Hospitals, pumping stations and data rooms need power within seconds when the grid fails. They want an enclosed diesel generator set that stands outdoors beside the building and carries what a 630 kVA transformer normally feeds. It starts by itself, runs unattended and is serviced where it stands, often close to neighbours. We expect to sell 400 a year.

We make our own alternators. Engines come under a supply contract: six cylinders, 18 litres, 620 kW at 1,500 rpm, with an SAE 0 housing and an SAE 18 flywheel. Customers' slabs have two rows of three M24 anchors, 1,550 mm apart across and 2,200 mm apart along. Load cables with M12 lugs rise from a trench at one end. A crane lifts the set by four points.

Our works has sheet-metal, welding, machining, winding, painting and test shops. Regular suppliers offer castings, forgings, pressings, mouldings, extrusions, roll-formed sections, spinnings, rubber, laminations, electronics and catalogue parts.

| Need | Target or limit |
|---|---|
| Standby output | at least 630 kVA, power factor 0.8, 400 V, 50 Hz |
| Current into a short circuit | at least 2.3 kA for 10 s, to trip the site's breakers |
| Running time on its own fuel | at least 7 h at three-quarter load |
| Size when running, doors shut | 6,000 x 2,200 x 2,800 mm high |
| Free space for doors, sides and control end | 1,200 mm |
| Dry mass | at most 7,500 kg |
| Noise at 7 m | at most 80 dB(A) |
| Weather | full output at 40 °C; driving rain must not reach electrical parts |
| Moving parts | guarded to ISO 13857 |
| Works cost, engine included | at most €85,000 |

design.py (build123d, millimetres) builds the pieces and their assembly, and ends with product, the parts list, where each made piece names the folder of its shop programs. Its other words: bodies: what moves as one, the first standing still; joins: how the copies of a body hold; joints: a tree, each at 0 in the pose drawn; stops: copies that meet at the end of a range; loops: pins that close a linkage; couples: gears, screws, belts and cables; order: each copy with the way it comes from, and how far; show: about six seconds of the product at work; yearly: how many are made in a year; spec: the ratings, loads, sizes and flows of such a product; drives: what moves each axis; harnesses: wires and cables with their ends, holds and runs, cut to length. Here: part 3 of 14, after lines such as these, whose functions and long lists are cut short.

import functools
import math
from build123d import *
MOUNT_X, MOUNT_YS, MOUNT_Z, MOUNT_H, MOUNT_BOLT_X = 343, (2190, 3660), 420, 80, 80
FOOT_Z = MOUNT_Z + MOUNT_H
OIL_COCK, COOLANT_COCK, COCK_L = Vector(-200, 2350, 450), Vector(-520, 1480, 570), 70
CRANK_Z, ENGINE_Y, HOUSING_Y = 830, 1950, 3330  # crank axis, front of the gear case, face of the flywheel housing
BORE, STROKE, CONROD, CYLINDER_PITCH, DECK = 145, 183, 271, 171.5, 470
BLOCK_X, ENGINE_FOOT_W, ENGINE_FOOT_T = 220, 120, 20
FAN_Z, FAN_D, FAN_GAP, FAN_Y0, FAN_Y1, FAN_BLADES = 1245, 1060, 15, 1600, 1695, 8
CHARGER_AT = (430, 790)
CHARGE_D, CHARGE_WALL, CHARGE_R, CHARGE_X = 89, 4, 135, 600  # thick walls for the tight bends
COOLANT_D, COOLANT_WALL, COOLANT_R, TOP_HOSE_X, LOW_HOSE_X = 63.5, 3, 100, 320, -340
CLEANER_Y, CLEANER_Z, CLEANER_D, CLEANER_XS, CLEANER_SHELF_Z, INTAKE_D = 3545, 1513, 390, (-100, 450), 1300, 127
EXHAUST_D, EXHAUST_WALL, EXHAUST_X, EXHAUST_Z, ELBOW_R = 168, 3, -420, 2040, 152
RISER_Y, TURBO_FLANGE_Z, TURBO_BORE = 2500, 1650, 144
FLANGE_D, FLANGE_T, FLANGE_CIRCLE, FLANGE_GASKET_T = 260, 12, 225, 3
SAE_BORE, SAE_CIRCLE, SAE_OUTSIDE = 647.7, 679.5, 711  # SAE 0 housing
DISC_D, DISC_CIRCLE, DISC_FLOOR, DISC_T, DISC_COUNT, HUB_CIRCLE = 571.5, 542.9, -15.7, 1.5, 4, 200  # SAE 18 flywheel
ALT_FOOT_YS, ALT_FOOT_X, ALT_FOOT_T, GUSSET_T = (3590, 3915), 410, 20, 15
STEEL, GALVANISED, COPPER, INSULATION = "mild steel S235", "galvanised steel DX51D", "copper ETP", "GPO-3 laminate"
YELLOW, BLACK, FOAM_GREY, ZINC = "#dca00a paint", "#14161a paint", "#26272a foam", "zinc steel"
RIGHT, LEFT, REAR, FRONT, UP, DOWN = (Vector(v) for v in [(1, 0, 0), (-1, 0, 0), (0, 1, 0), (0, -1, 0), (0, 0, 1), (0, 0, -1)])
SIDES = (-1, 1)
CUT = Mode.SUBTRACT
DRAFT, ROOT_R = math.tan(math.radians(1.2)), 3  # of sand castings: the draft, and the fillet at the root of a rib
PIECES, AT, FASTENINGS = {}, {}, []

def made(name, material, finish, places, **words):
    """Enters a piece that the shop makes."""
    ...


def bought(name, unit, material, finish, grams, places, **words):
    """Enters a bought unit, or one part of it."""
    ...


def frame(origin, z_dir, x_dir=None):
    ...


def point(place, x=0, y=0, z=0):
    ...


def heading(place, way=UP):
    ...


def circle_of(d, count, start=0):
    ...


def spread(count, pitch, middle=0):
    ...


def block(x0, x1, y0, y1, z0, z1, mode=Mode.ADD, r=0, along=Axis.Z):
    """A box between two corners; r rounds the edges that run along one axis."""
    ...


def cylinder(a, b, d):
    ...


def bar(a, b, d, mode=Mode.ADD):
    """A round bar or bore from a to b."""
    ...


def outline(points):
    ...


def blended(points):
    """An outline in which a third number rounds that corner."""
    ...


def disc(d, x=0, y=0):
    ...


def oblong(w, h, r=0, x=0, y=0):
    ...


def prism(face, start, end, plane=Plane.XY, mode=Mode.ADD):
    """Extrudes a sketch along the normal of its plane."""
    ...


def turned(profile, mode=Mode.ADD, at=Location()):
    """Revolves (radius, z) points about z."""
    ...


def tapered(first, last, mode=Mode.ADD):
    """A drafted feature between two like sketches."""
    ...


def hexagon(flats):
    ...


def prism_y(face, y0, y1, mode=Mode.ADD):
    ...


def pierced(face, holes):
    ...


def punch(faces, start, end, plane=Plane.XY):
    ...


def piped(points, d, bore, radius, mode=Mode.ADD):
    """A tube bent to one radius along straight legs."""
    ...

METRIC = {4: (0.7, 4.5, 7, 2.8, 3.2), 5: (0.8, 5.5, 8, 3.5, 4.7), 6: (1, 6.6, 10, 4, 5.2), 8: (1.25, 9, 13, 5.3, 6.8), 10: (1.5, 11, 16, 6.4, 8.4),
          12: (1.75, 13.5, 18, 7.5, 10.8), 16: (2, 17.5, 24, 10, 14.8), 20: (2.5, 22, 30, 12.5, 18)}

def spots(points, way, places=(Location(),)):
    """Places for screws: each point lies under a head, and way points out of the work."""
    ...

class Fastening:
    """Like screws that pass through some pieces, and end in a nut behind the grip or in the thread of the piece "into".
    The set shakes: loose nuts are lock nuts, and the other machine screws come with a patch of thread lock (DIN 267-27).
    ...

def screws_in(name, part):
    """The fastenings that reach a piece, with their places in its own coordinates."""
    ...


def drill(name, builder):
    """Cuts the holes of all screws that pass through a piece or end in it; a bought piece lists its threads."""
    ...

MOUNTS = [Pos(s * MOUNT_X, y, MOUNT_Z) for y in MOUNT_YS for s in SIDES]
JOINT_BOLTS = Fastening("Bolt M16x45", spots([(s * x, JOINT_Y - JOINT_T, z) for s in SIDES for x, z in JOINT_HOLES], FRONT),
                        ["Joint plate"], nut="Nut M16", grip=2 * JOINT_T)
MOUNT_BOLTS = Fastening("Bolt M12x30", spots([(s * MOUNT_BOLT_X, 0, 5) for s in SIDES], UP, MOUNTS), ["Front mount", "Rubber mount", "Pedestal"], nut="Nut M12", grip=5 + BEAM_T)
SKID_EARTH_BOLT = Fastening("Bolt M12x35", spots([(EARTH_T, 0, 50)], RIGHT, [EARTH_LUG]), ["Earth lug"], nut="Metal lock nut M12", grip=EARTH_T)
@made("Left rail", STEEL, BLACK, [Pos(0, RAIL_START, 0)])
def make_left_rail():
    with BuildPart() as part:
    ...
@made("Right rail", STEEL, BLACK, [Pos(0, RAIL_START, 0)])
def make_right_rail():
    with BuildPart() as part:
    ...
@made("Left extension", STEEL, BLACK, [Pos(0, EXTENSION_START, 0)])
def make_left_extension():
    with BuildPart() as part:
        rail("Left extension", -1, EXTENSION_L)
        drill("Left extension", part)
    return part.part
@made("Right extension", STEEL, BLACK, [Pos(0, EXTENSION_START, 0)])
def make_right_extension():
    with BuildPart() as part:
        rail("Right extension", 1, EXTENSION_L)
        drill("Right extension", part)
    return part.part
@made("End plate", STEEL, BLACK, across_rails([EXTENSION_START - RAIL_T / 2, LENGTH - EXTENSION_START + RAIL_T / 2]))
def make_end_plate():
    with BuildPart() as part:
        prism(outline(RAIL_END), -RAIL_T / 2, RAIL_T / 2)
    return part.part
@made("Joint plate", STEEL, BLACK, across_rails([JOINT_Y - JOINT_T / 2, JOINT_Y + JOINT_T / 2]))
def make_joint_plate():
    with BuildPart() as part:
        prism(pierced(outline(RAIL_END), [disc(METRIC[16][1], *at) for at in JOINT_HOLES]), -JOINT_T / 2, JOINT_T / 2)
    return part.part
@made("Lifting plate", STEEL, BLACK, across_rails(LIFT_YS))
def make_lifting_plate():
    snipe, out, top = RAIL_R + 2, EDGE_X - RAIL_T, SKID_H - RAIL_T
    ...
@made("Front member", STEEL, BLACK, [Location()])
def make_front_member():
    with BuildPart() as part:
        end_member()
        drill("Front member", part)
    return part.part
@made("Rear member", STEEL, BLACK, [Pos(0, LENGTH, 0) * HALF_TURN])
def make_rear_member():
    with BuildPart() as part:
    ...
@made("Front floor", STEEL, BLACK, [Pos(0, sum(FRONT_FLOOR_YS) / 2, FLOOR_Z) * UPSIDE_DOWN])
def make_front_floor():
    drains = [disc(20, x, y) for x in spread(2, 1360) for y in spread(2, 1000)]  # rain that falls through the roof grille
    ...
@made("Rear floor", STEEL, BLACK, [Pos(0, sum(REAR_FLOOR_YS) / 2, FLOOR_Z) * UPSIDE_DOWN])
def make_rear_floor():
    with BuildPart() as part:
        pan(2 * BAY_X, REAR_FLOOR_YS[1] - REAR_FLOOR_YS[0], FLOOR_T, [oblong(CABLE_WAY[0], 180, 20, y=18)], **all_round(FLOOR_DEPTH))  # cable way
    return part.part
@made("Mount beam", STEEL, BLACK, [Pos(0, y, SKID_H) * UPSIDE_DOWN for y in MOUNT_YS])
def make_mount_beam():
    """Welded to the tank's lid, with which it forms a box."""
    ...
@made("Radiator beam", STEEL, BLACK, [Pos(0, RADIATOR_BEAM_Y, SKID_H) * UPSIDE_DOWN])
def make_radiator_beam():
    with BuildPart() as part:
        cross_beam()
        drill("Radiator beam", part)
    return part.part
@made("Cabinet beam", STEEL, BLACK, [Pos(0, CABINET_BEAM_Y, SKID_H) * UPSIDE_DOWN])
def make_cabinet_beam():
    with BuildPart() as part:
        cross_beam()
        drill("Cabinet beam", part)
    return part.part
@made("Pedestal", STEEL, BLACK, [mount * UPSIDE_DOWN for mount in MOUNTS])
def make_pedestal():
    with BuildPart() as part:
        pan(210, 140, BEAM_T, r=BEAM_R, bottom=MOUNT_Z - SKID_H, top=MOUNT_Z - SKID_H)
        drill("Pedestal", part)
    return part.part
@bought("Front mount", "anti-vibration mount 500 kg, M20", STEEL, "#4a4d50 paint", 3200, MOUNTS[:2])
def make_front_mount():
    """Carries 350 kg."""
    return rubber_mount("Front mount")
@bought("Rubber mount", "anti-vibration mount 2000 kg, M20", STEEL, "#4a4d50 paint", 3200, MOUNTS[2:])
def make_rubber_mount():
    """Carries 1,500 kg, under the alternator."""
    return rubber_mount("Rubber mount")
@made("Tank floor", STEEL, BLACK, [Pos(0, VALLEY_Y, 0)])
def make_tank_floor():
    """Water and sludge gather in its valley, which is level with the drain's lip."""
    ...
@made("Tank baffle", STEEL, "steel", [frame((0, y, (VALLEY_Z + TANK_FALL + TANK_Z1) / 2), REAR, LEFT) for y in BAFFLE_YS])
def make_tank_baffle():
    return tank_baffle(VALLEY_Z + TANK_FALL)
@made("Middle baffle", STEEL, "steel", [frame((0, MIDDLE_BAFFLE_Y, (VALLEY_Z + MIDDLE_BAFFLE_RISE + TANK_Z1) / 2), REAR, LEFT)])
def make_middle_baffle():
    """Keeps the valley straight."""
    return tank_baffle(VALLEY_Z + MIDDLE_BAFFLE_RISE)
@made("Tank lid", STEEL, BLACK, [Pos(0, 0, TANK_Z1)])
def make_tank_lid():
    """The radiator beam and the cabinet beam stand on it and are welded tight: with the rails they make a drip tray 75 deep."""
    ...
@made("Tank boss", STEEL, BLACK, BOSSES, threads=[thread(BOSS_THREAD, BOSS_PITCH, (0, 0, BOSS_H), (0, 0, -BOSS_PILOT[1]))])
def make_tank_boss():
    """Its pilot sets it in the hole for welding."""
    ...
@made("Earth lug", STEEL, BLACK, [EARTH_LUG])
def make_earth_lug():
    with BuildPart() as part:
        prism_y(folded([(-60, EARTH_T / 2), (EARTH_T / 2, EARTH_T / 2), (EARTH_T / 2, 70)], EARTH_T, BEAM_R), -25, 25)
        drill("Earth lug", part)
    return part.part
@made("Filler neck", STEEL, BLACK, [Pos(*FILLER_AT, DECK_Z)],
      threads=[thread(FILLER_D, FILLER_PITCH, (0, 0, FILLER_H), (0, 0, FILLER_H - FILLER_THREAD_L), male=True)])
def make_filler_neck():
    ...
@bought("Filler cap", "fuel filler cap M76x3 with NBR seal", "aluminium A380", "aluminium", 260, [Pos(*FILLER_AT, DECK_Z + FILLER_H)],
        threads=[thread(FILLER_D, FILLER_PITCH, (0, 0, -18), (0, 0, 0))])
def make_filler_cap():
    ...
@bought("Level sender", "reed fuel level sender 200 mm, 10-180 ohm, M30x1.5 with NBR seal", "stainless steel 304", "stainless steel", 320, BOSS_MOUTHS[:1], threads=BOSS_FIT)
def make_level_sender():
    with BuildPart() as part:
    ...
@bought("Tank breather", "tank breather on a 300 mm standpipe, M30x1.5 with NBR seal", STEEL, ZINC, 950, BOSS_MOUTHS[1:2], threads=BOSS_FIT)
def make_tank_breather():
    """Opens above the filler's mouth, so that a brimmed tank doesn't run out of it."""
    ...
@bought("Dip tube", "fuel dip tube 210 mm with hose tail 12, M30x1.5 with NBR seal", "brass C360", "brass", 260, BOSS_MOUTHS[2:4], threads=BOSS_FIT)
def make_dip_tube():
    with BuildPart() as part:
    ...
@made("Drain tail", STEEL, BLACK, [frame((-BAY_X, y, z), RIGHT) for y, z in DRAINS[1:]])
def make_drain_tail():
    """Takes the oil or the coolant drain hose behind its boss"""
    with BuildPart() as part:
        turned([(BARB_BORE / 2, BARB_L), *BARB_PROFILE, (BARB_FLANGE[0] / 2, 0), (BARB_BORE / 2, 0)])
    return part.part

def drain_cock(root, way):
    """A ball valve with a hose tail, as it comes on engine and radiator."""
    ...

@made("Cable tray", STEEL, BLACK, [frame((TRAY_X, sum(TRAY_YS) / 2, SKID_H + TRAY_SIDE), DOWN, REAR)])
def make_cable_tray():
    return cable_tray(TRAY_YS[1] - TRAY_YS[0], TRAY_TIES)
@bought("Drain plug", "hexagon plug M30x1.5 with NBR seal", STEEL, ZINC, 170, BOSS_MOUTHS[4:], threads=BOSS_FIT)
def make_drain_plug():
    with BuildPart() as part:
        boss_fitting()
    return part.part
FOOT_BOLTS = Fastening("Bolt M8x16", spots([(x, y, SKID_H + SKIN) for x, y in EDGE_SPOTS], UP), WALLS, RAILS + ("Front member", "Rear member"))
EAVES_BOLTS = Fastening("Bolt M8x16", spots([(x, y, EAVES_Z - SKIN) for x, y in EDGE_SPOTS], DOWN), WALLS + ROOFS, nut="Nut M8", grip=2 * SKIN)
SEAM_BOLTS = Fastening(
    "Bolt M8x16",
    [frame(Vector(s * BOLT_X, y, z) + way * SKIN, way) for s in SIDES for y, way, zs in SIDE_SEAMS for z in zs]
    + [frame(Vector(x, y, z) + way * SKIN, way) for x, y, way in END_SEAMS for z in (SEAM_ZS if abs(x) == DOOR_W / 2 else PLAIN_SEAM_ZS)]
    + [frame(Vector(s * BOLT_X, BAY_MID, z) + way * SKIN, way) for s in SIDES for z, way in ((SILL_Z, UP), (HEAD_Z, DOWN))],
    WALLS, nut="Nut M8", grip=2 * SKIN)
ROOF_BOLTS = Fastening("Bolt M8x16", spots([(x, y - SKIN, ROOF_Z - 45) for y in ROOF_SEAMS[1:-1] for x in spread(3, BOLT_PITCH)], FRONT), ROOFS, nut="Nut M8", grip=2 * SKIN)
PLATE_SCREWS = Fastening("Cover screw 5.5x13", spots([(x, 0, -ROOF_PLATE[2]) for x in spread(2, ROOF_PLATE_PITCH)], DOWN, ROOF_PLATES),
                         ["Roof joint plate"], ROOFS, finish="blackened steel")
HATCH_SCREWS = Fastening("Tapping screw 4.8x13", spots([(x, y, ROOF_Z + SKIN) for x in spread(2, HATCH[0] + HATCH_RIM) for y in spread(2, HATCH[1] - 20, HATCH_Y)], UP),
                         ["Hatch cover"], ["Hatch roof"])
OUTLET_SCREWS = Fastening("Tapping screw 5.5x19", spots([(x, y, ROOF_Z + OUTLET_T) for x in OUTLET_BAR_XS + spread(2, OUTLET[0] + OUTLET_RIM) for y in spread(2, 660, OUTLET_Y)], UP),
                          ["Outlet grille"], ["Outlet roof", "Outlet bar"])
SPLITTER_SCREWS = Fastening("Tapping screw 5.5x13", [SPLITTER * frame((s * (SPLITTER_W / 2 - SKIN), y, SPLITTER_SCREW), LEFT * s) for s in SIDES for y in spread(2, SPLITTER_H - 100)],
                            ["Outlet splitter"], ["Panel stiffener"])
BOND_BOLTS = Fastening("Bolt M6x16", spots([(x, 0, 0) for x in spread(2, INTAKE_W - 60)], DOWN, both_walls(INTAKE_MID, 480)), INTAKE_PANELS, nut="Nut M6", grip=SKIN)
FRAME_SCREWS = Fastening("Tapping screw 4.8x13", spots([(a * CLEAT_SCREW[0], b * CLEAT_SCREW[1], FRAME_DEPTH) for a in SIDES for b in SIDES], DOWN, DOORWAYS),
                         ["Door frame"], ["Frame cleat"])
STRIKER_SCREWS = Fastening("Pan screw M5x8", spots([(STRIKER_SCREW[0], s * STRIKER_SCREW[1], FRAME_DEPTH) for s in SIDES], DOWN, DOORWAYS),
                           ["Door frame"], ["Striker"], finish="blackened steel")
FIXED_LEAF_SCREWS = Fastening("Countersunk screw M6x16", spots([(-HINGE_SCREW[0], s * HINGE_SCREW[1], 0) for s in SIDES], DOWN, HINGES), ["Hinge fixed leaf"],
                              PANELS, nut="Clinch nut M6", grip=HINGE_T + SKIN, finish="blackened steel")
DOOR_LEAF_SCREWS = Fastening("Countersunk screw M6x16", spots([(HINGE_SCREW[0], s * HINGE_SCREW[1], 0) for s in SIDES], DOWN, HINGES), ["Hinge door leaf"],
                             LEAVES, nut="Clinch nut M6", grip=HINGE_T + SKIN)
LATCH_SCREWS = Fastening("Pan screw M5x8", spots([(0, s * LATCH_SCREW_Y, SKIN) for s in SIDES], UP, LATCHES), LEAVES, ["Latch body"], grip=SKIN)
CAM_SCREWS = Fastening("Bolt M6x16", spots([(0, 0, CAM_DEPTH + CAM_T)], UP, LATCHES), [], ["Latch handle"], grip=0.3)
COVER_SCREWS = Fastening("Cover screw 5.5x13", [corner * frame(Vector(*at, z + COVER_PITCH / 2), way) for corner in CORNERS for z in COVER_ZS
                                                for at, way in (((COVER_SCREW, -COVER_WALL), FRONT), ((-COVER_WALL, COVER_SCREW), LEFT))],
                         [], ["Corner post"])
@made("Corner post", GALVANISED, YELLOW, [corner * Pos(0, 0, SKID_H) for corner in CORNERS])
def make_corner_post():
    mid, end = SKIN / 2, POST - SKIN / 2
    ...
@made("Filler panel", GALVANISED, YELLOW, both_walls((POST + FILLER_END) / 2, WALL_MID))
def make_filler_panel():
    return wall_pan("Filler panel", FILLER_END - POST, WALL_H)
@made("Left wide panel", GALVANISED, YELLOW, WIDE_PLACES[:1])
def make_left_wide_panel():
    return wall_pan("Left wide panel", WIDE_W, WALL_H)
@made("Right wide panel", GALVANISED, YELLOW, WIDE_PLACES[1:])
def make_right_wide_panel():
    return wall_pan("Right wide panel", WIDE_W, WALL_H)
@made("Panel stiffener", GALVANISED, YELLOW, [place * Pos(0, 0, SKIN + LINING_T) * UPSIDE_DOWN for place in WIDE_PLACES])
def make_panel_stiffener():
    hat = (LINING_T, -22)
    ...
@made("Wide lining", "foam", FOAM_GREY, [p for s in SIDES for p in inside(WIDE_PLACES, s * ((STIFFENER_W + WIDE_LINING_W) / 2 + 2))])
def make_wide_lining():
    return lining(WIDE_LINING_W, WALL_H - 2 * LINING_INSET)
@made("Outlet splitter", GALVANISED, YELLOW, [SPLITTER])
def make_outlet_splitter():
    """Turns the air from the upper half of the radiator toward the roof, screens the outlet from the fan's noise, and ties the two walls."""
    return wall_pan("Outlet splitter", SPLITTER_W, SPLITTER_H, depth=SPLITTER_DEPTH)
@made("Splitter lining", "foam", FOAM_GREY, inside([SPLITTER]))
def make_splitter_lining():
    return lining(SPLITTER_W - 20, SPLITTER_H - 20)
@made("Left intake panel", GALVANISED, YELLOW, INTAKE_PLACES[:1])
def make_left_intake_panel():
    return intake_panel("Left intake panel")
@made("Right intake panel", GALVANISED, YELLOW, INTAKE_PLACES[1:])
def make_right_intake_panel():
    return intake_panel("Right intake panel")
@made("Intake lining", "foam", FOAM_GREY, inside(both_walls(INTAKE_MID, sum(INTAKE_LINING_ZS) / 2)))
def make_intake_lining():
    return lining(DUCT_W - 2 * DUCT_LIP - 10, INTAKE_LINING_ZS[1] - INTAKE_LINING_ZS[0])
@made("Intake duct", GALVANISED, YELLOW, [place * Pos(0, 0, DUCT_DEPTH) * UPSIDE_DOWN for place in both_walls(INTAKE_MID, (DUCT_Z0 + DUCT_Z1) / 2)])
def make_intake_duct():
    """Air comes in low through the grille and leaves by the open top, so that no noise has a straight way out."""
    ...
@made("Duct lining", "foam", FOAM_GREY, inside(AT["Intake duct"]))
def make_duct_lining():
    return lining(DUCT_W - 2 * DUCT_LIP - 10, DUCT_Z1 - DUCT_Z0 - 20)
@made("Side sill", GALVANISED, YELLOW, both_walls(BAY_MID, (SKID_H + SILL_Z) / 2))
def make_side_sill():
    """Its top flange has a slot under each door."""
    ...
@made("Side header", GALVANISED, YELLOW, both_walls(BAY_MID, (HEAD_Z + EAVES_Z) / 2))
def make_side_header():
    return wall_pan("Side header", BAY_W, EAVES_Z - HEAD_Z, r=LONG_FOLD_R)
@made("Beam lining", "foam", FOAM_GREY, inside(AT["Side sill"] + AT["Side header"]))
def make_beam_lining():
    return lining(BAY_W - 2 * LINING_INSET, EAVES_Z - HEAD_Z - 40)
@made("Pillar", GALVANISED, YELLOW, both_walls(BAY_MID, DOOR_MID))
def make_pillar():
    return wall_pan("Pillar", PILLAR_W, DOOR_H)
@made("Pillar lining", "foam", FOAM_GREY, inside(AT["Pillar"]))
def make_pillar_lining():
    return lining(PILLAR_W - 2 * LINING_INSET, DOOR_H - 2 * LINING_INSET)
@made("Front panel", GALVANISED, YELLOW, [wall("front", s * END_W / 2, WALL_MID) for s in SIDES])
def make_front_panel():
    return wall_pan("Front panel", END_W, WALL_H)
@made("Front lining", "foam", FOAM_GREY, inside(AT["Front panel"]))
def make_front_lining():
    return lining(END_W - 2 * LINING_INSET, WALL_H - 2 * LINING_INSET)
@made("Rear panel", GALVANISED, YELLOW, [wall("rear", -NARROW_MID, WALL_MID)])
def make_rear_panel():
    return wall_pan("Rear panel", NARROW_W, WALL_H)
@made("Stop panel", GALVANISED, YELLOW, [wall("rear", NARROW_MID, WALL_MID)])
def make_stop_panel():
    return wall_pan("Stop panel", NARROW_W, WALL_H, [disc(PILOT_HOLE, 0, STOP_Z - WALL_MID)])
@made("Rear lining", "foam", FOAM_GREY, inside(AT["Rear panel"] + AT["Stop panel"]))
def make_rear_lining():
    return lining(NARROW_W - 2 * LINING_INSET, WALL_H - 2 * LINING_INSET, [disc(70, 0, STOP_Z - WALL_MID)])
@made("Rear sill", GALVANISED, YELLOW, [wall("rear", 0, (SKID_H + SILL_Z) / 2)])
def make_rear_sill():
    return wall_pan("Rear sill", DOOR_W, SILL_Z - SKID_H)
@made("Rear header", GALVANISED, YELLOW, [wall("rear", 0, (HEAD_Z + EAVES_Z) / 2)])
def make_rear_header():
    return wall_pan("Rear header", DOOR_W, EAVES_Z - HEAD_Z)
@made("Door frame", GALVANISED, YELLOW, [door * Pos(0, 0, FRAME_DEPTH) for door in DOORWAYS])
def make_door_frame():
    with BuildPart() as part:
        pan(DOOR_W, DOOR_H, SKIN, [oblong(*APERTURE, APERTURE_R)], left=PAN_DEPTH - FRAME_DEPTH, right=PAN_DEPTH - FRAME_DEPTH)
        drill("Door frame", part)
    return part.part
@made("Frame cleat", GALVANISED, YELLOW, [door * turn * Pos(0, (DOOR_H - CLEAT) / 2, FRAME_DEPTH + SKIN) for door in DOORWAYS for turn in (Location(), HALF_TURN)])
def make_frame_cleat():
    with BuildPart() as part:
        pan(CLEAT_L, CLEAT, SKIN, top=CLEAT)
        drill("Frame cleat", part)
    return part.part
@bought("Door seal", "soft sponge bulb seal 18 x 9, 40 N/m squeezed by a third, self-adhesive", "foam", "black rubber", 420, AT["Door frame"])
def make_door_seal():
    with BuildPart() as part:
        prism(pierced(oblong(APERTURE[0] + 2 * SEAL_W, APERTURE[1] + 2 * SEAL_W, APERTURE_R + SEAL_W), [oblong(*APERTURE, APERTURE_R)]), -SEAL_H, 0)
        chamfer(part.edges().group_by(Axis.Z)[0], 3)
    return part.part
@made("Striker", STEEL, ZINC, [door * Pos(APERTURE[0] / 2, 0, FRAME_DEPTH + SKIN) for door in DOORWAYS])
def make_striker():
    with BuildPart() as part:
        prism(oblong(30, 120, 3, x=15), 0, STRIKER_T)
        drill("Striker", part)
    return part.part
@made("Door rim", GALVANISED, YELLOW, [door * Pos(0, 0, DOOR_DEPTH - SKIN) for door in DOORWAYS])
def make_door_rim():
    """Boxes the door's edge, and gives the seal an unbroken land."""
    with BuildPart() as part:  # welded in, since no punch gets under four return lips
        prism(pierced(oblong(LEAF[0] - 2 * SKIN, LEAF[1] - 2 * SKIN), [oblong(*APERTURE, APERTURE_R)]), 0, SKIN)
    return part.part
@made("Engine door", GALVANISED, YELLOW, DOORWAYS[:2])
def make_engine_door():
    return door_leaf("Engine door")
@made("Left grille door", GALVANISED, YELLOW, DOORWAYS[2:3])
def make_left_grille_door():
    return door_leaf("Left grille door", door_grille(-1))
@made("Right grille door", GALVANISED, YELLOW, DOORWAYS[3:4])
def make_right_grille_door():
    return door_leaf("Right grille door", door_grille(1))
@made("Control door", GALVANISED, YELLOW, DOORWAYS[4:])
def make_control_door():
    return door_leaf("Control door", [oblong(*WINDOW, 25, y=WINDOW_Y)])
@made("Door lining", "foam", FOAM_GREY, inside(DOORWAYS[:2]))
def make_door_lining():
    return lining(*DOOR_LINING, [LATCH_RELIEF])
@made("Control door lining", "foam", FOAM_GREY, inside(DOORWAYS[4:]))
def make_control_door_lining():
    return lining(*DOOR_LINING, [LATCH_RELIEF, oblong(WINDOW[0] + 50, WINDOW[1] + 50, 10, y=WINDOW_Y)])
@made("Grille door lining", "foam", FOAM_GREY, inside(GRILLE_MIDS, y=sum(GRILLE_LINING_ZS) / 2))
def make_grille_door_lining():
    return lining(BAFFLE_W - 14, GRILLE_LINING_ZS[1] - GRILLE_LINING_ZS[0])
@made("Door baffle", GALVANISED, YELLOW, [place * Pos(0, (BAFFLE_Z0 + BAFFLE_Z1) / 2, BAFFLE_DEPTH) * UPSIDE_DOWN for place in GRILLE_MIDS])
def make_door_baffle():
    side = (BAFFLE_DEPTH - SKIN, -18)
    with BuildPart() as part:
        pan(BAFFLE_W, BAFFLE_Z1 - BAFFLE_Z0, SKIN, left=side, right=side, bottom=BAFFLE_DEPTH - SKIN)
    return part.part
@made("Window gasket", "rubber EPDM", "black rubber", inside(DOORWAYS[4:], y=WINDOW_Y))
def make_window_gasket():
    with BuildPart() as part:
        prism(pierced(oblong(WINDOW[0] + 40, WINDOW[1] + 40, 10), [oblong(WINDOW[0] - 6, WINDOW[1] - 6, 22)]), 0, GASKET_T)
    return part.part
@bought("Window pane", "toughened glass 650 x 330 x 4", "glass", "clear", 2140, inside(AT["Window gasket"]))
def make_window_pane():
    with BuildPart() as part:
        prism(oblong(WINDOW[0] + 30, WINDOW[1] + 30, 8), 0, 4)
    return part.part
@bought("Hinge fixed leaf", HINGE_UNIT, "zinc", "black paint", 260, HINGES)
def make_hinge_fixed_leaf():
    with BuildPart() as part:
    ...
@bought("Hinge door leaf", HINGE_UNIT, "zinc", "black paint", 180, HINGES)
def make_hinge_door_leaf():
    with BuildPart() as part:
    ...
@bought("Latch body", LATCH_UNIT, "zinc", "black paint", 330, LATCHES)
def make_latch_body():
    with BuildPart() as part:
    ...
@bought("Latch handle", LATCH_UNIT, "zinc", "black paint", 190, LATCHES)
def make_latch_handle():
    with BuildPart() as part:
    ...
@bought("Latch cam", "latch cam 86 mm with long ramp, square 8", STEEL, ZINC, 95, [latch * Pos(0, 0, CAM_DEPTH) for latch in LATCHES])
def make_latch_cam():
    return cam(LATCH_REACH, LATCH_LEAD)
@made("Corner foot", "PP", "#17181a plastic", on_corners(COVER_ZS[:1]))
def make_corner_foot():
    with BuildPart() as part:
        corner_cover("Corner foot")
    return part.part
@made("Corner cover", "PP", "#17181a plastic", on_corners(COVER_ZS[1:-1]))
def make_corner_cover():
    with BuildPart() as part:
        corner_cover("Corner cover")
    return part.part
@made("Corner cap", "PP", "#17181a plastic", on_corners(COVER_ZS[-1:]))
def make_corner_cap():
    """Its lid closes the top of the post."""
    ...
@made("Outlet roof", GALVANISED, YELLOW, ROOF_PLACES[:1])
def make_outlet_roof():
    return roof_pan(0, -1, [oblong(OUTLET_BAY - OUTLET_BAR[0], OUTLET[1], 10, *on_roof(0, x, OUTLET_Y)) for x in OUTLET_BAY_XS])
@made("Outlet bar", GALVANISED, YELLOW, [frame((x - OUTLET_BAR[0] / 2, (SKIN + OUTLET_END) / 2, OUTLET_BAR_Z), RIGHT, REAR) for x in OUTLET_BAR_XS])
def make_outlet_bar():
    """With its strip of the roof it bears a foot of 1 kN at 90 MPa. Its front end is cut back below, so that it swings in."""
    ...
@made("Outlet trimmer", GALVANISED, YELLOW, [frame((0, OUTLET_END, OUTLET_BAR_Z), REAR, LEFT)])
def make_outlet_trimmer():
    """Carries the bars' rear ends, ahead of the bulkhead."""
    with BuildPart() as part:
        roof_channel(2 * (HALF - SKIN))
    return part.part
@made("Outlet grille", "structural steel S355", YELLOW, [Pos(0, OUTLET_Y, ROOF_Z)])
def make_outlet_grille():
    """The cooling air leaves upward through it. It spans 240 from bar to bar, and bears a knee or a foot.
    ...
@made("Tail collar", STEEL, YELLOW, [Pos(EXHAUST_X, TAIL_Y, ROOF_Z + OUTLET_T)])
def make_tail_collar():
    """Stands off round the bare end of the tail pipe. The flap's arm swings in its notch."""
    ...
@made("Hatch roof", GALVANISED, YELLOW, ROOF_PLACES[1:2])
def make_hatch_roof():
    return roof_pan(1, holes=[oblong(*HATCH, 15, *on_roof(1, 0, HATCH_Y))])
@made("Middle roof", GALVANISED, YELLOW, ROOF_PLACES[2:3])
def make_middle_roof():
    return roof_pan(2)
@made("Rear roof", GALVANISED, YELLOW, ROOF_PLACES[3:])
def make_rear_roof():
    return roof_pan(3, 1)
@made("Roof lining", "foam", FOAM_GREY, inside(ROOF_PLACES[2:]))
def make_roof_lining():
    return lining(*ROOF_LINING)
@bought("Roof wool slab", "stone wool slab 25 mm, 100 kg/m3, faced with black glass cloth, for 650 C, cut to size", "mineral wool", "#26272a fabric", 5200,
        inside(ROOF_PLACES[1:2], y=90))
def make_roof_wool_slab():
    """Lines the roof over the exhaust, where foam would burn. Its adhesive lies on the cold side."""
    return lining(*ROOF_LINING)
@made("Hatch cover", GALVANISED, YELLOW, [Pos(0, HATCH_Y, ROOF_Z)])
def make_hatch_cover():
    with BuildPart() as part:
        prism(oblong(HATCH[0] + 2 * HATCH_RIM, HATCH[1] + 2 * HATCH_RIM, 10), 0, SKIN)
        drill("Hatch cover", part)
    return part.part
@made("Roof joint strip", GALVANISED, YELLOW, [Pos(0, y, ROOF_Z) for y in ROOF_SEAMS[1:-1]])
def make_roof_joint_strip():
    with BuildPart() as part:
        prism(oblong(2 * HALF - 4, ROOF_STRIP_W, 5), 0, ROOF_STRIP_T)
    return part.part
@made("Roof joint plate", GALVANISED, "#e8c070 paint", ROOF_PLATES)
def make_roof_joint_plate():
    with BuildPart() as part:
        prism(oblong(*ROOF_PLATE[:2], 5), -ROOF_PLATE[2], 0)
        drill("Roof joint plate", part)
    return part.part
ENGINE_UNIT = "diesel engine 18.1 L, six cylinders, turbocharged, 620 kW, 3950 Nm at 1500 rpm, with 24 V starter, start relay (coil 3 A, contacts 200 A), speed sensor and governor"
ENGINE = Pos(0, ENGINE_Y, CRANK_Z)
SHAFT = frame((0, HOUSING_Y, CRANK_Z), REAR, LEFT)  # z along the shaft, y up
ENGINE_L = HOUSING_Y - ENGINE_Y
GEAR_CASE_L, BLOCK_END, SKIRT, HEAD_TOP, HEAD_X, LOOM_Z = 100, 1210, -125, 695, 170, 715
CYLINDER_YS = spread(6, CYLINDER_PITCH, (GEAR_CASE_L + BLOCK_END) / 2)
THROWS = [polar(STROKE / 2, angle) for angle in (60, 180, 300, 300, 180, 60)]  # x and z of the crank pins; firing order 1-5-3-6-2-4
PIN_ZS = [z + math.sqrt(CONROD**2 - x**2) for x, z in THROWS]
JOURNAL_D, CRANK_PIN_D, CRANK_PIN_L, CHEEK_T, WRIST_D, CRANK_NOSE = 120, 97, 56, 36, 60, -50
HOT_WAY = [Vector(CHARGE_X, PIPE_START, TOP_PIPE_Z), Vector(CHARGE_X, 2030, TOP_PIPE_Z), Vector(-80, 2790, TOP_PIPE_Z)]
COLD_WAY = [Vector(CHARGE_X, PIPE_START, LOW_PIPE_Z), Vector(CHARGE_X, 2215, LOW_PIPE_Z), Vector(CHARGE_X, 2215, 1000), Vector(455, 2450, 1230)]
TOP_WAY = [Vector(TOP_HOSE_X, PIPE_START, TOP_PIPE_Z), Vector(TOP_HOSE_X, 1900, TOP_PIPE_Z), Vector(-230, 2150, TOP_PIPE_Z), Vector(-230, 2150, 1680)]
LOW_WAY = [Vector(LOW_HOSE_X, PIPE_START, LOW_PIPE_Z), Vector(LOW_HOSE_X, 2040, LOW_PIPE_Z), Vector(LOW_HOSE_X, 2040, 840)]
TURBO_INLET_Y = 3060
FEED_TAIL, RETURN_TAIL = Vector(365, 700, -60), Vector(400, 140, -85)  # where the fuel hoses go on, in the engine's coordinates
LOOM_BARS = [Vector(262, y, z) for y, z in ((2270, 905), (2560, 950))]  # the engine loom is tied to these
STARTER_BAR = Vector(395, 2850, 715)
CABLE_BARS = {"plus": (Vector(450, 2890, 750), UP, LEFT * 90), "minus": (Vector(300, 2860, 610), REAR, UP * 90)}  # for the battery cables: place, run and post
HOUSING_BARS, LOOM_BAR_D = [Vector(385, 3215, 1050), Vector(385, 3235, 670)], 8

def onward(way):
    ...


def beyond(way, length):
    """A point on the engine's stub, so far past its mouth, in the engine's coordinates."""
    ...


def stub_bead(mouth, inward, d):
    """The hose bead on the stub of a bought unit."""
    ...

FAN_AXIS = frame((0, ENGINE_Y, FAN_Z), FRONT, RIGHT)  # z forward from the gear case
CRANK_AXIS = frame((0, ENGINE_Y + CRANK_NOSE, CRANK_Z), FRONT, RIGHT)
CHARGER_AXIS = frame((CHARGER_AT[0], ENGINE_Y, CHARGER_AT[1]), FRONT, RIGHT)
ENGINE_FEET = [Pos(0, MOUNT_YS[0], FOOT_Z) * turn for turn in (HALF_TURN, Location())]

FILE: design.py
SPINDLE_PLATE_T, PULLEY_WEB, PULLEY_BORE, CLEANER_PAD_Z, CLEANER_SHELF_T = 20, 15, 50, 1200, 10

ENGINE_FOOT_BOLTS = Fastening("Bolt M16x45", spots([(BLOCK_X + ENGINE_FOOT_T, y, z) for y in spread(2, 50) for z in (240, 295)], RIGHT, ENGINE_FEET),
                              ["Engine foot"], ["Engine block"], grip=ENGINE_FOOT_T)
SET_BOLTS = Fastening("Bolt M20x45", spots([(0, 0, MOUNT_H + ALT_FOOT_T)], UP, MOUNTS), ["Engine foot", "Foot plate"], ["Front mount", "Rubber mount"], grip=ALT_FOOT_T)
SPINDLE_PLATE, SPINDLE_SPOTS, FAN_TRAVEL = (320, 148), [(x, y) for x in spread(2, 280) for y in spread(2, 90)], 8  # travel each way
SPINDLE_BOLTS = Fastening("Flange bolt M12x40", spots([(*at, SPINDLE_PLATE_T) for at in SPINDLE_SPOTS], UP, [FAN_AXIS]), [], ["Engine block"], grip=SPINDLE_PLATE_T)
DRAW_LUG = [SPINDLE_PLATE[1] / 2 + FAN_TRAVEL + rise for rise in (4, 24)]  # over the fan's axis
DRAW_BOLT = Fastening("Bolt M10x50", spots([(0, DRAW_LUG[1], SPINDLE_PLATE_T / 2)], REAR, [FAN_AXIS]), ["Engine block"], ["Fan spindle plate"], travel=FAN_TRAVEL)
PULLEY_BOLTS = Fastening("Bolt M12x35", spots([(*at, PULLEY_WEB) for at in circle_of(110, 6)], UP, [CRANK_AXIS]), ["Crank pulley"], ["Crankshaft"], grip=PULLEY_WEB)
CHARGER_SPOTS, CHARGER_FOOT_T, CHARGER_TRAVEL = [(BLOCK_X - CHARGER_AT[0], y) for y in spread(2, 80)], 15, 12
CHARGER_BOLTS = Fastening("Flange bolt M12x30", spots([(*at, CHARGER_FOOT_T) for at in CHARGER_SPOTS], UP, [CHARGER_AXIS]), [], ["Engine block"], grip=CHARGER_FOOT_T)
SHELF_BOLTS = Fastening("Bolt M12x30", spots([(x, HOUSING_Y - 125, CLEANER_PAD_Z + CLEANER_SHELF_T) for x in spread(3, 90)], UP),
                        ["Cleaner bracket"], ["Flywheel housing"], grip=CLEANER_SHELF_T)
CLEANER_BANDS = (0, 280)
CLEANER_BOLTS = Fastening("Bolt M10x16", spots([(x, y, CLEANER_SHELF_Z + 6) for x in CLEANER_BANDS for y in spread(2, 320, CLEANER_Y)], UP),
                          ["Air cleaner"], ["Cleaner bracket"], grip=6)


def engine_part(name, finish, grams, places=(ENGINE,), material="cast iron"):
    return bought(name, ENGINE_UNIT, material, finish, grams, places)


def heads(points, way, flats=16, high=8):
    """The heads of the engine's own bolts."""
    add([Solid.extrude(Plane(p, z_dir=way) * hexagon(flats), way * high) for p in points])


def loom_bar(at, along, to_wall):
    """A short rod on a post, for a cable tie."""
    bar(at - along * 14, at + along * 14, LOOM_BAR_D)
    bar(at + along * 9, at + along * 9 + to_wall, LOOM_BAR_D - 2)


def terminal_stud(at, way, d):
    """A stud with its nut, on the face that takes the cable lug."""
    heads([at], way, METRIC[d][2], METRIC[d][4])
    bar(at, Vector(at) + way * 1.3 * d, d)


def engine_eye(x, y, z):
    """A lifting eye"""
    prism_y(pierced(oblong(90, 200, 40, x, z - 55), [disc(40, x, z)]), y, y + 16)


def elbow(points, d, mode=Mode.ADD):
    """A cast duct: straight legs, with a ball at each turn."""
    for a, b in zip(points, points[1:]):
        bar(a, b, d, mode)
    for middle in points[1:-1]:
        add(Pos(middle) * Rot(17, 23, 0) * Solid.make_sphere(d / 2 + 2, angle1=-90, angle2=90), mode=mode)


@engine_part("Engine block", YELLOW, 560000)
def make_engine_block():
    gear_case = [(-200, SKIRT), (260, SKIRT), (260, 180), (235, 300), (250, 480), (200, 560), (200, 720), (110, 840), (-110, 840), (-200, 720),
                 (-200, 420), (-250, 300), (-250, 0)]
    section = [(-BLOCK_X, SKIRT), (BLOCK_X, SKIRT), (BLOCK_X, 150), (HEAD_X, 240), (HEAD_X, DECK), (-HEAD_X, DECK), (-HEAD_X, 240), (-BLOCK_X, 150)]
    cover_bolts = [(258, 230), (244, 310), (251, 390), (233, 520), (208, 580), (208, 660), (166, 780), (-166, 780), (-208, 660), (-208, 560), (0, 847)]
    pump, cooler_x, cooler_z = beyond(LOW_WAY, 170), -300, 200
    with BuildPart() as part:
        case = outline(gear_case)
        prism_y(case.fillet_2d(40, case.vertices()), 0, GEAR_CASE_L)
        prism_y(outline(section), GEAR_CASE_L, BLOCK_END)
        add([cylinder((x, 25, z), (x, GEAR_CASE_L - 25, z), 34) for x, z in cover_bolts])
        for y, way in ((25, FRONT), (GEAR_CASE_L - 25, REAR)):
            heads([(x, y, z) for x, z in cover_bolts], way)
        for y, z in ((285, 22), (537, 68)):  # oil plugs
            bar((BLOCK_X - 5, y, z), (BLOCK_X + 6, y, z), 36)
            heads([(BLOCK_X + 6, y, z)], RIGHT, 19)
        for s in SIDES:
            for y in spread(6, CYLINDER_PITCH, (GEAR_CASE_L + BLOCK_END) / 2 + CYLINDER_PITCH / 2)[1:-1]:
                prism_y(outline([(s * x, z) for x, z in [(BLOCK_X - 5, SKIRT), (BLOCK_X + 14, SKIRT), (BLOCK_X + 14, 150), (HEAD_X + 14, 250), (HEAD_X - 5, 420)]]), y - 8, y + 8)
            block(s * (HEAD_X - 5), s * (HEAD_X + 25), GEAR_CASE_L, BLOCK_END, 300, 330, r=8, along=Axis.Y)  # oil gallery
            add([cylinder((s * (HEAD_X - 5), y, 395), (s * (HEAD_X + 8), y, 395), 56) for y in CYLINDER_YS])  # core plugs
        block(-25, 25, -25, 5, *(FAN_Z - CRANK_Z + z for z in DRAW_LUG))  # lug of the fan belt's draw bolt
        engine_eye(-205, 0, 790)
        # Water pump, oil cooler and filter heads
        bar((pump.X, 20, pump.Z), (pump.X, 170, pump.Z), 190)
        block(-260, -200, 30, 90, pump.Z - 60, pump.Z + 60)
        bar(beyond(LOW_WAY, 0), pump, COOLANT_D)
        stub_bead(beyond(LOW_WAY, 0), onward(LOW_WAY), COOLANT_D)
        bar((cooler_x, 160, cooler_z), (cooler_x, 960, cooler_z), 128)
        for y in (300, 930):
            block(cooler_x, -HEAD_X, y - 35, y + 35, cooler_z - 40, cooler_z + 40, r=12, along=Axis.X)
        block(cooler_x - 90, cooler_x + 50, 580, 720, 100, 165, r=25)
        block(HEAD_X, 340, 690, 790, 370, 420, r=20)
        bar(beyond(LOW_WAY, 0), pump, COOLANT_D - 8, CUT)
        # Oil filler and dipstick
        elbow([(160, 135, 400), (255, 165, 400), (255, 165, 490)], 48)
        bar((255, 165, 490), (255, 165, 505), 62)
        bar((BLOCK_X - 5, 330, -90), (275, 470, 130), 16)
        for at in LOOM_BARS:
            loom_bar(at - ENGINE.position, REAR, LEFT * 50)
        for tail, root, z in ((FEED_TAIL, 310, 395), (RETURN_TAIL, 210, -30)):
            piped([(root, tail.Y, z), (tail.X, tail.Y, z), tail], 12, 0, 20)
        # Crank case, bores and main bearings
        for y in CYLINDER_YS:
            prism_y(outline([(-185, SKIRT), (185, SKIRT), (185, 100), (110, 178), (-110, 178), (-185, 100)]), y - 67, y + 67, CUT)
            bar((0, y, 120), (0, y, DECK), BORE, CUT)
        bar((0, 0, 0), (0, BLOCK_END, 0), JOURNAL_D + 0.1, CUT)
        drill("Engine block", part)
    return part.part


@engine_part("Cylinder head", YELLOW, 210000)
def make_cylinder_head():
    inlet = [beyond(COLD_WAY, 0), beyond(COLD_WAY, 190)]
    inlet.append(Vector(HEAD_X - 20, inlet[1].Y, inlet[1].Z))
    outlet = [beyond(TOP_WAY, 0), beyond(TOP_WAY, 110)]
    with BuildPart() as part:
        block(-HEAD_X, HEAD_X, GEAR_CASE_L, BLOCK_END, DECK, HEAD_TOP, r=20)
        block(HEAD_X - 5, HEAD_X + 35, 190, BLOCK_END - 100, DECK + 10, DECK + 150, r=18, along=Axis.Y)  # inlet gallery
        block(HEAD_X - 5, HEAD_X + 32, 175, BLOCK_END - 60, DECK + 160, DECK + 186)  # fuel gallery
        block(HEAD_X - 5, HEAD_X + 42, 244, 284, DECK + 60, DECK + 140, r=18, along=Axis.X)  # boost sensor
        bar((HEAD_X + 48, 264, DECK + 85), (HEAD_X + 48, 264, DECK + 180), 20)
        piped([(205, 125, 815), (200, 185, 745), (190, 295, LOOM_Z), (190, BLOCK_END - 60, LOOM_Z)], 26, 0, 90)  # injector loom, on three clips
        for y in spread(3, 366, 700):
            block(HEAD_X - 5, HEAD_X + 40, y - 12, y + 12, DECK + 100, HEAD_TOP)
            block(HEAD_X - 5, HEAD_X + 40, y + 56, y + 96, DECK + 4, HEAD_TOP - 4, r=8, along=Axis.X)  # bracket pad
            punch([disc(10, y + 76, DECK + z) for z in (45, 90)], HEAD_X + 25, HEAD_X + 40, Plane.YZ)
            heads([(HEAD_X + 40, y, HEAD_TOP - 14)], RIGHT, 13)
            block(HEAD_X + 4, 206, y - 10, y + 10, HEAD_TOP, LOOM_Z + 16)
        piped(inlet, CHARGE_D, 0, 90)
        block(outlet[1].X - 55, -HEAD_X + 5, outlet[1].Y - 60, outlet[1].Y + 60, DECK + 140, HEAD_TOP, r=20)  # thermostat housing
        bar(outlet[0], outlet[1] - UP * 40, COOLANT_D)
        stub_bead(inlet[0], onward(COLD_WAY), CHARGE_D)
        stub_bead(outlet[0], onward(TOP_WAY), COOLANT_D)
        engine_eye(0, BLOCK_END, HEAD_TOP + 60)
        piped(inlet, CHARGE_D - 10, 0, 90, CUT)
        bar(*outlet, COOLANT_D - 8, CUT)
    return part.part


@engine_part("Valve cover", YELLOW, 7000, [ENGINE * Pos(0, y, HEAD_TOP) for y in spread(3, 366, (GEAR_CASE_L + BLOCK_END) / 2)], "aluminium A380")
def make_valve_cover():
    with BuildPart() as part:
        prism(oblong(290, 330, 35), 0, 143)
        fillet(part.edges().group_by(Axis.Z)[-1], 28)
        prism(oblong(330, 360, 30), 0, 45)
        heads([(x, y, 45) for x in spread(2, 310) for y in spread(3, 130)], UP, 13)
        bar((140, 105, 84), (165, 105, 84), 44)  # injector connector
        heads([(165, 105, 84)], RIGHT, 30, 10)
        prism(oblong(270, 310, 25), 0, 115, mode=CUT)
    return part.part


@engine_part("Sensor conduit", "black plastic", 350, material="PA6")
def make_sensor_conduit():
    way = [(195, 75, 805), (240, 125, 690), (300, 160, 510), (300, 230, 430), (290, 340, 395), (260, 440, 440), (HEAD_X, 440, 440)]
    with BuildPart() as part:
        piped(way, 18, 0, 40)
    return part.part


@engine_part("Sump", YELLOW, 42000, material="aluminium A356")
def make_sump():
    with BuildPart() as part:
        block(-200, 200, GEAR_CASE_L + 20, BLOCK_END - 20, 400 - CRANK_Z, SKIRT, r=30)
        fillet(part.edges().group_by(Axis.Z)[0], 25)
        block(-BLOCK_X + 2, BLOCK_X - 2, GEAR_CASE_L, BLOCK_END, SKIRT - 45, SKIRT, r=20)
        heads([(s * 209, y, SKIRT - 45) for s in SIDES for y in spread(9, 105, 740)], DOWN, 13)
        heads([(200, 335, 445 - CRANK_Z)], RIGHT, 32, 14)  # drain plug
        drain_cock(OIL_COCK - ENGINE.position, LEFT)
        block(-190, 190, GEAR_CASE_L + 30, BLOCK_END - 30, 410 - CRANK_Z, SKIRT, CUT, r=20)
    return part.part


@engine_part("Flywheel housing", YELLOW, 115000, [SHAFT])
def make_flywheel_housing():
    back = BLOCK_END - ENGINE_L
    with BuildPart() as part:
        turned([(JOURNAL_D / 2 + 0.5, back), (300, back), (345, back + 40), (345, -35), (SAE_OUTSIDE / 2, -35), (SAE_OUTSIDE / 2, 0), (JOURNAL_D / 2 + 0.5, 0)])
        block(-130, 130, 250, CLEANER_PAD_Z - CRANK_Z, back + 10, -60)
        for s in SIDES:
            block(s * 300, s * 365, -90, 90, back + 30, -45, r=10, along=Axis.X)  # side pads
        block(-390, -235, -150, 10, back, back + 30, r=30)  # starter pad
        block(-350, -150, 105, 290, -85, -38, r=12, along=Axis.X)  # bracket pad, with a spare hole and a bolt
        bar((-325, 272, -60), (-350, 272, -60), 16, CUT)
        heads([(-350, 180, -60)], LEFT, 24, 10)
        for at in HOUSING_BARS:
            loom_bar(point(SHAFT.inverse(), *at), REAR, RIGHT * 135)
        turned([(0, back + 20), (285, back + 20), (SAE_BORE / 2, back + 55), (SAE_BORE / 2, 0), (0, 0)], CUT)
        drill("Flywheel housing", part)
    return part.part


@engine_part("Turbocharger", "#5a4036 paint", 78000)
def make_turbocharger():
    """With the exhaust manifold and the outlet elbow."""
    x, z, riser, top = EXHAUST_X, CLEANER_Z - CRANK_Z, RISER_Y - ENGINE_Y, TURBO_FLANGE_Z - CRANK_Z
    outlet = [beyond(HOT_WAY, 0), beyond(HOT_WAY, 150)]
    scroll_y = outlet[1].Y
    outlet.append(Vector(x + 95, scroll_y, z + 40))
    with BuildPart() as part:
        bar((-235, CYLINDER_YS[0] + 60, DECK + 70), (-235, CYLINDER_YS[-1] + 30, DECK + 70), 88)
        for y in CYLINDER_YS[1:]:
            block(-235, -HEAD_X, y - 32, y + 32, DECK + 38, DECK + 102, r=12, along=Axis.X)
        bar((-235, CYLINDER_YS[0] + 80, DECK + 70), (-HEAD_X - 28, CYLINDER_YS[0], DECK + 70), 60)
        block(-205, -HEAD_X, CYLINDER_YS[0] - 40, CYLINDER_YS[0] + 40, DECK + 35, DECK + 105)
        bar((-235, 780, DECK + 70), (x + 40, 780, z - 70), 80)
        axis = frame((x, 0, z), REAR, LEFT)
        turned([(0, 690), (88, 690), (88, 725), (120, 735), (138, 760), (138, 800), (120, 825), (55, 835), (55, scroll_y - 55), (125, scroll_y - 50),
                (148, scroll_y - 25), (148, scroll_y + 25), (125, scroll_y + 50), (INTAKE_D / 2, scroll_y + 60), (INTAKE_D / 2, TURBO_INLET_Y - ENGINE_Y),
                (0, TURBO_INLET_Y - ENGINE_Y)], at=axis)
        duct = [Vector(x, 700, z), Vector(x, riser, z), Vector(x, riser, top)]
        piped(duct, EXHAUST_D - 10, 0, 95)
        bar((x, riser, top - 20), (x, riser, top), FLANGE_D)
        elbow(outlet, CHARGE_D)
        stub_bead(outlet[0], onward(HOT_WAY), CHARGE_D)
        piped(duct, TURBO_BORE, 0, 95, CUT)
        bar(*outlet[:2], CHARGE_D - 10, CUT)
        bar((x, scroll_y, z), (x, TURBO_INLET_Y - ENGINE_Y, z), INTAKE_D - 12, CUT)
        drill("Turbocharger", part)
    return part.part


def spin_on(d, length):
    turned([(0, 0), (d / 2, 0), (d / 2 + 2, -4), (d / 2 + 2, -12), (d / 2, -16), (d / 2, 14 - length), (d / 2 - 14, -length), (0, -length)])


@engine_part("Oil filter", YELLOW, 2800, [ENGINE * Pos(-320, 650, 100)], STEEL)
def make_oil_filter():
    with BuildPart() as part:
        spin_on(135, 310)
    return part.part


@engine_part("Fuel filter", YELLOW, 1300, [ENGINE * Pos(292, 740, 370)], STEEL)
def make_fuel_filter():
    with BuildPart() as part:
        spin_on(94, 260)
    return part.part


MODULE_SOCKETS = [Vector(80, y, 72) for y in spread(2, 140)]


@engine_part("Engine module", YELLOW, 4500, [ENGINE * Pos(HEAD_X + 25, 1020, 315)], "aluminium A380")
def make_engine_module():
    with BuildPart() as part:
        block(0, 50, -150, 150, -70, 120, r=10, along=Axis.X)
        add([Solid.make_box(10, 5, 80, Plane((50, y, -60))) for y in spread(18, 15, -2.5)])
        for x, y, z in MODULE_SOCKETS:
            block(50, x, y - 45, y + 45, z - 28, z + 28, r=8, along=Axis.X)
        piped([(x, MODULE_SOCKETS[0].Y, z) for x, z in ((65, 90), (65, 250), (10, 250))], 26, 0, 35)  # loom to injectors and sensors
    return part.part


RELAY_PAD, RELAY_STUDS = Vector(20, 134, 190), {"in": ((17, 26, 38), 6), "out": ((-17, 26, 38), 6), "coil": ((0, 50, 38), 5)}
STARTER_STUDS = {"plus": ((36, 100, 306), 12), "solenoid": ((6, 112, 306), 6), "minus": ((20, -15, 401), 12)}

@engine_part("Starter", YELLOW, 27000, [ENGINE * Pos(312, BLOCK_END, -70) * Rot(90, 0, 0)], STEEL)
def make_starter():
    with BuildPart() as part:
        turned([(0, 0), (72, 0), (72, 25), (55, 40), (55, 110), (65, 115), (65, 380), (55, 395), (0, 395)])
        bar((20, 95, 120), (20, 95, 300), 70)  # solenoid
        block(5, 35, 110, RELAY_PAD.Y, RELAY_PAD.Z - 25, RELAY_PAD.Z + 25)
        block(-5, 40, 30, 100, 60, 130)
        for at, d in STARTER_STUDS.values():
            bar(Vector(at) - UP * 6, at, 2 * d + 2)
            terminal_stud(at, UP, d)
        own = AT["Starter"][0].inverse()
        loom_bar(point(own, *STARTER_BAR), UP, Vector(-48, 26))
        for at, along, post in CABLE_BARS.values():
            loom_bar(point(own, *at), heading(own, along), heading(own, post))
    return part.part


@engine_part("Start relay", ZINC, 600, [AT["Starter"][0] * frame(RELAY_PAD, RIGHT, DOWN)], STEEL)
def make_start_relay():
    """Switches the solenoid's 50 A from the starter's own stud. Its coil returns through its foot."""
    with BuildPart() as part:
        bar((0, 33, -25), (0, 33, 32), 58)
        block(-22, 22, 0, 15, -15, 15)
        for at, d in RELAY_STUDS.values():
            bar(Vector(at) - UP * 6, at, 2 * d + 2)
            terminal_stud(at, UP, d)
    return part.part


@engine_part("Crankshaft", "steel", 290000, material="alloy steel 42CrMo4")
def make_crankshaft():
    """With the damper in front and the SAE 18 flywheel behind."""
    face, axis = ENGINE_L + DISC_FLOOR, frame((0, 0, 0), REAR, LEFT)
    reach = CRANK_PIN_L / 2 + CHEEK_T
    stations = [CRANK_NOSE] + [y + s * reach for y in CYLINDER_YS for s in SIDES] + [face - 60]
    cheek = outline([(-105, -70), (-60, -112), (30, -70), (STROKE / 2 + 20, -58), (STROKE / 2 + 60, -25), (STROKE / 2 + 60, 25), (STROKE / 2 + 20, 58),
                     (30, 70), (-60, 112), (-105, 70), (-124, 0)])
    with BuildPart() as part:
        add([cylinder((0, a, 0), (0, b, 0), JOURNAL_D) for a, b in zip(stations[::2], stations[1::2])])
        for y, (x, z) in zip(CYLINDER_YS, THROWS):
            web = Rot(0, 0, math.degrees(math.atan2(z, x))) * cheek
            prism_y(web, y - reach, y - CRANK_PIN_L / 2)
            prism_y(web, y + CRANK_PIN_L / 2, y + reach)
            bar((x, y - CRANK_PIN_L / 2, z), (x, y + CRANK_PIN_L / 2, z), CRANK_PIN_D)
        bar((0, CRANK_NOSE, 0), (0, -18, 0), 340)
        pilot = PULLEY_BORE / 2 - 0.025  # centres the pulley
        turned([(0, CRANK_NOSE - 10), (pilot - 1, CRANK_NOSE - 10), (pilot, CRANK_NOSE - 9), (pilot, CRANK_NOSE), (0, CRANK_NOSE)], at=axis)
        turned([(0, face - 95), (318, face - 95), (318, face - 70), (305, face - 70), (305, face + 8), (DISC_D / 2, face + 8), (DISC_D / 2, face),
                (245, face), (235, face - 35), (0, face - 35)], at=axis)
        drill("Crankshaft", part)
    return part.part


@engine_part("Connecting rod", "steel", 8500, [ENGINE * Pos(x, y, z) * Rot(0, -math.degrees(math.asin(x / CONROD)), 0) for y, (x, z) in zip(CYLINDER_YS, THROWS)],
             "alloy steel 42CrMo4")
def make_connecting_rod():
    with BuildPart() as part:
        prism_y(disc(136), -CRANK_PIN_L / 2 + 0.2, CRANK_PIN_L / 2 - 0.2)
        prism_y(outline([(-26, 0), (26, 0), (18, CONROD), (-18, CONROD)]), -16, 16)
        prism_y(disc(84, 0, CONROD), -24, 24)
        prism_y(disc(CRANK_PIN_D + 0.1), -30, 30, CUT)
        prism_y(disc(WRIST_D + 0.1, 0, CONROD), -30, 30, CUT)
    return part.part


@engine_part("Piston", "aluminium", 7500, [ENGINE * Pos(0, y, z) for y, z in zip(CYLINDER_YS, PIN_ZS)], "aluminium A356")
def make_piston():
    r, crown = BORE / 2 - 0.1, DECK - CONROD - STROKE / 2 - 2
    grooves = [p for z in (58, 72, 86) for p in ((r, z), (r - 3, z), (r - 3, z + 4), (r, z + 4))]
    with BuildPart() as part:
        turned([(0, -45), (r, -45), *grooves, (r, crown), (50, crown), (42, crown - 22), (0, crown - 10)])
        block(-58, 58, -24.5, 24.5, -45, 48, CUT)
        bar((0, -30, 0), (0, 30, 0), WRIST_D)
    return part.part


FOOT_TOE, FOOT_TOP, FOOT_RIB, FOOT_SPOTS = MOUNT_X + 65, CRANK_Z - FOOT_Z, 14, (32, 42)


def engine_foot_casting(stock=0):
    """A pad and a sole between two ribs, drawn from the sand along x. stock: what the mill takes off both."""
    back, half, wall = BLOCK_X - stock, ENGINE_FOOT_W / 2, BLOCK_X + ENGINE_FOOT_T + 2
    section = lambda x, y, z0, z1, r: Plane.YZ.offset(x) * oblong(2 * y, z1 - z0, r, y=(z0 + z1) / 2)
    with BuildPart() as pocket:
        tapered(*(section(x, half - FOOT_RIB - DRAFT * (MOUNT_X - x), ALT_FOOT_T + 2 + DRAFT * (MOUNT_X - x), FOOT_TOP + 50, 8) for x in (wall, FOOT_TOE + 10)))
        fillet(pocket.faces().sort_by(Axis.X)[0].edges(), 5)
    with BuildPart() as casting:
        prism_y(blended([(back, -stock - DRAFT * (FOOT_TOE - back) * bool(stock)), (FOOT_TOE, -stock), (FOOT_TOE, ALT_FOOT_T + 16, 6), (wall + 8, FOOT_TOP - 45, 20),
                         (wall + 8, FOOT_TOP - 1, 4), (back, FOOT_TOP)]), -half - 5, half + 5)
        tapered(*(section(x, half - DRAFT * (x - BLOCK_X), -50, FOOT_TOP + 50, 0) for x in (back, FOOT_TOE)), mode=Mode.INTERSECT)
        add(pocket.part, mode=CUT)
    return casting.part


@made("Engine foot", "ductile iron", YELLOW, ENGINE_FEET)
def make_engine_foot():
    with BuildPart() as part:
        add(engine_foot_casting())
        add([spot * Solid.make_cylinder(FOOT_SPOTS[screw is SET_BOLTS] / 2, 10) for screw, spot in screws_in("Engine foot", part.part)], mode=CUT)
        drill("Engine foot", part)
    return part.part


# ---- Belt drives
FAN_BEARING, FAN_BEARING_ZS = (40, 90, 23), (60, 170)  # 6308
FAN_HUB_Z, FAN_WEB, FAN_CIRCLE = ENGINE_Y - FAN_Y1 + 20, 8, 180
FAN_BOLTS = Fastening("Bolt M12x25", spots([(*at, FAN_HUB_Z + FAN_WEB) for at in circle_of(FAN_CIRCLE, 6)], UP, [FAN_AXIS]), ["Fan"], ["Fan pulley"], grip=FAN_WEB)
SPINDLE_START, SPINDLE_END, KEEPER_T = 1, FAN_BEARING_ZS[1] + FAN_BEARING[2] - 0.5, 8
KEEPER_BOLT = Fastening("Bolt M16x35", spots([(0, 0, SPINDLE_END + 0.5 + KEEPER_T)], UP, [FAN_AXIS]), ["Bearing keeper"], ["Fan spindle"], grip=KEEPER_T)


RIB_PITCH, RIB_ANGLE, RIB_H, GROOVE_DEPTH, GROOVE_ROOT, TRACK_MARGIN = 3.56, 40, 2.4, 3.45, 0.6, 3.5  # profile PK, ISO 9981


def ribs(ys, middle=0):
    """The middles of the ribs of a belt that runs between ys."""
    return spread(math.floor((ys[1] - ys[0]) / RIB_PITCH), RIB_PITCH, middle)
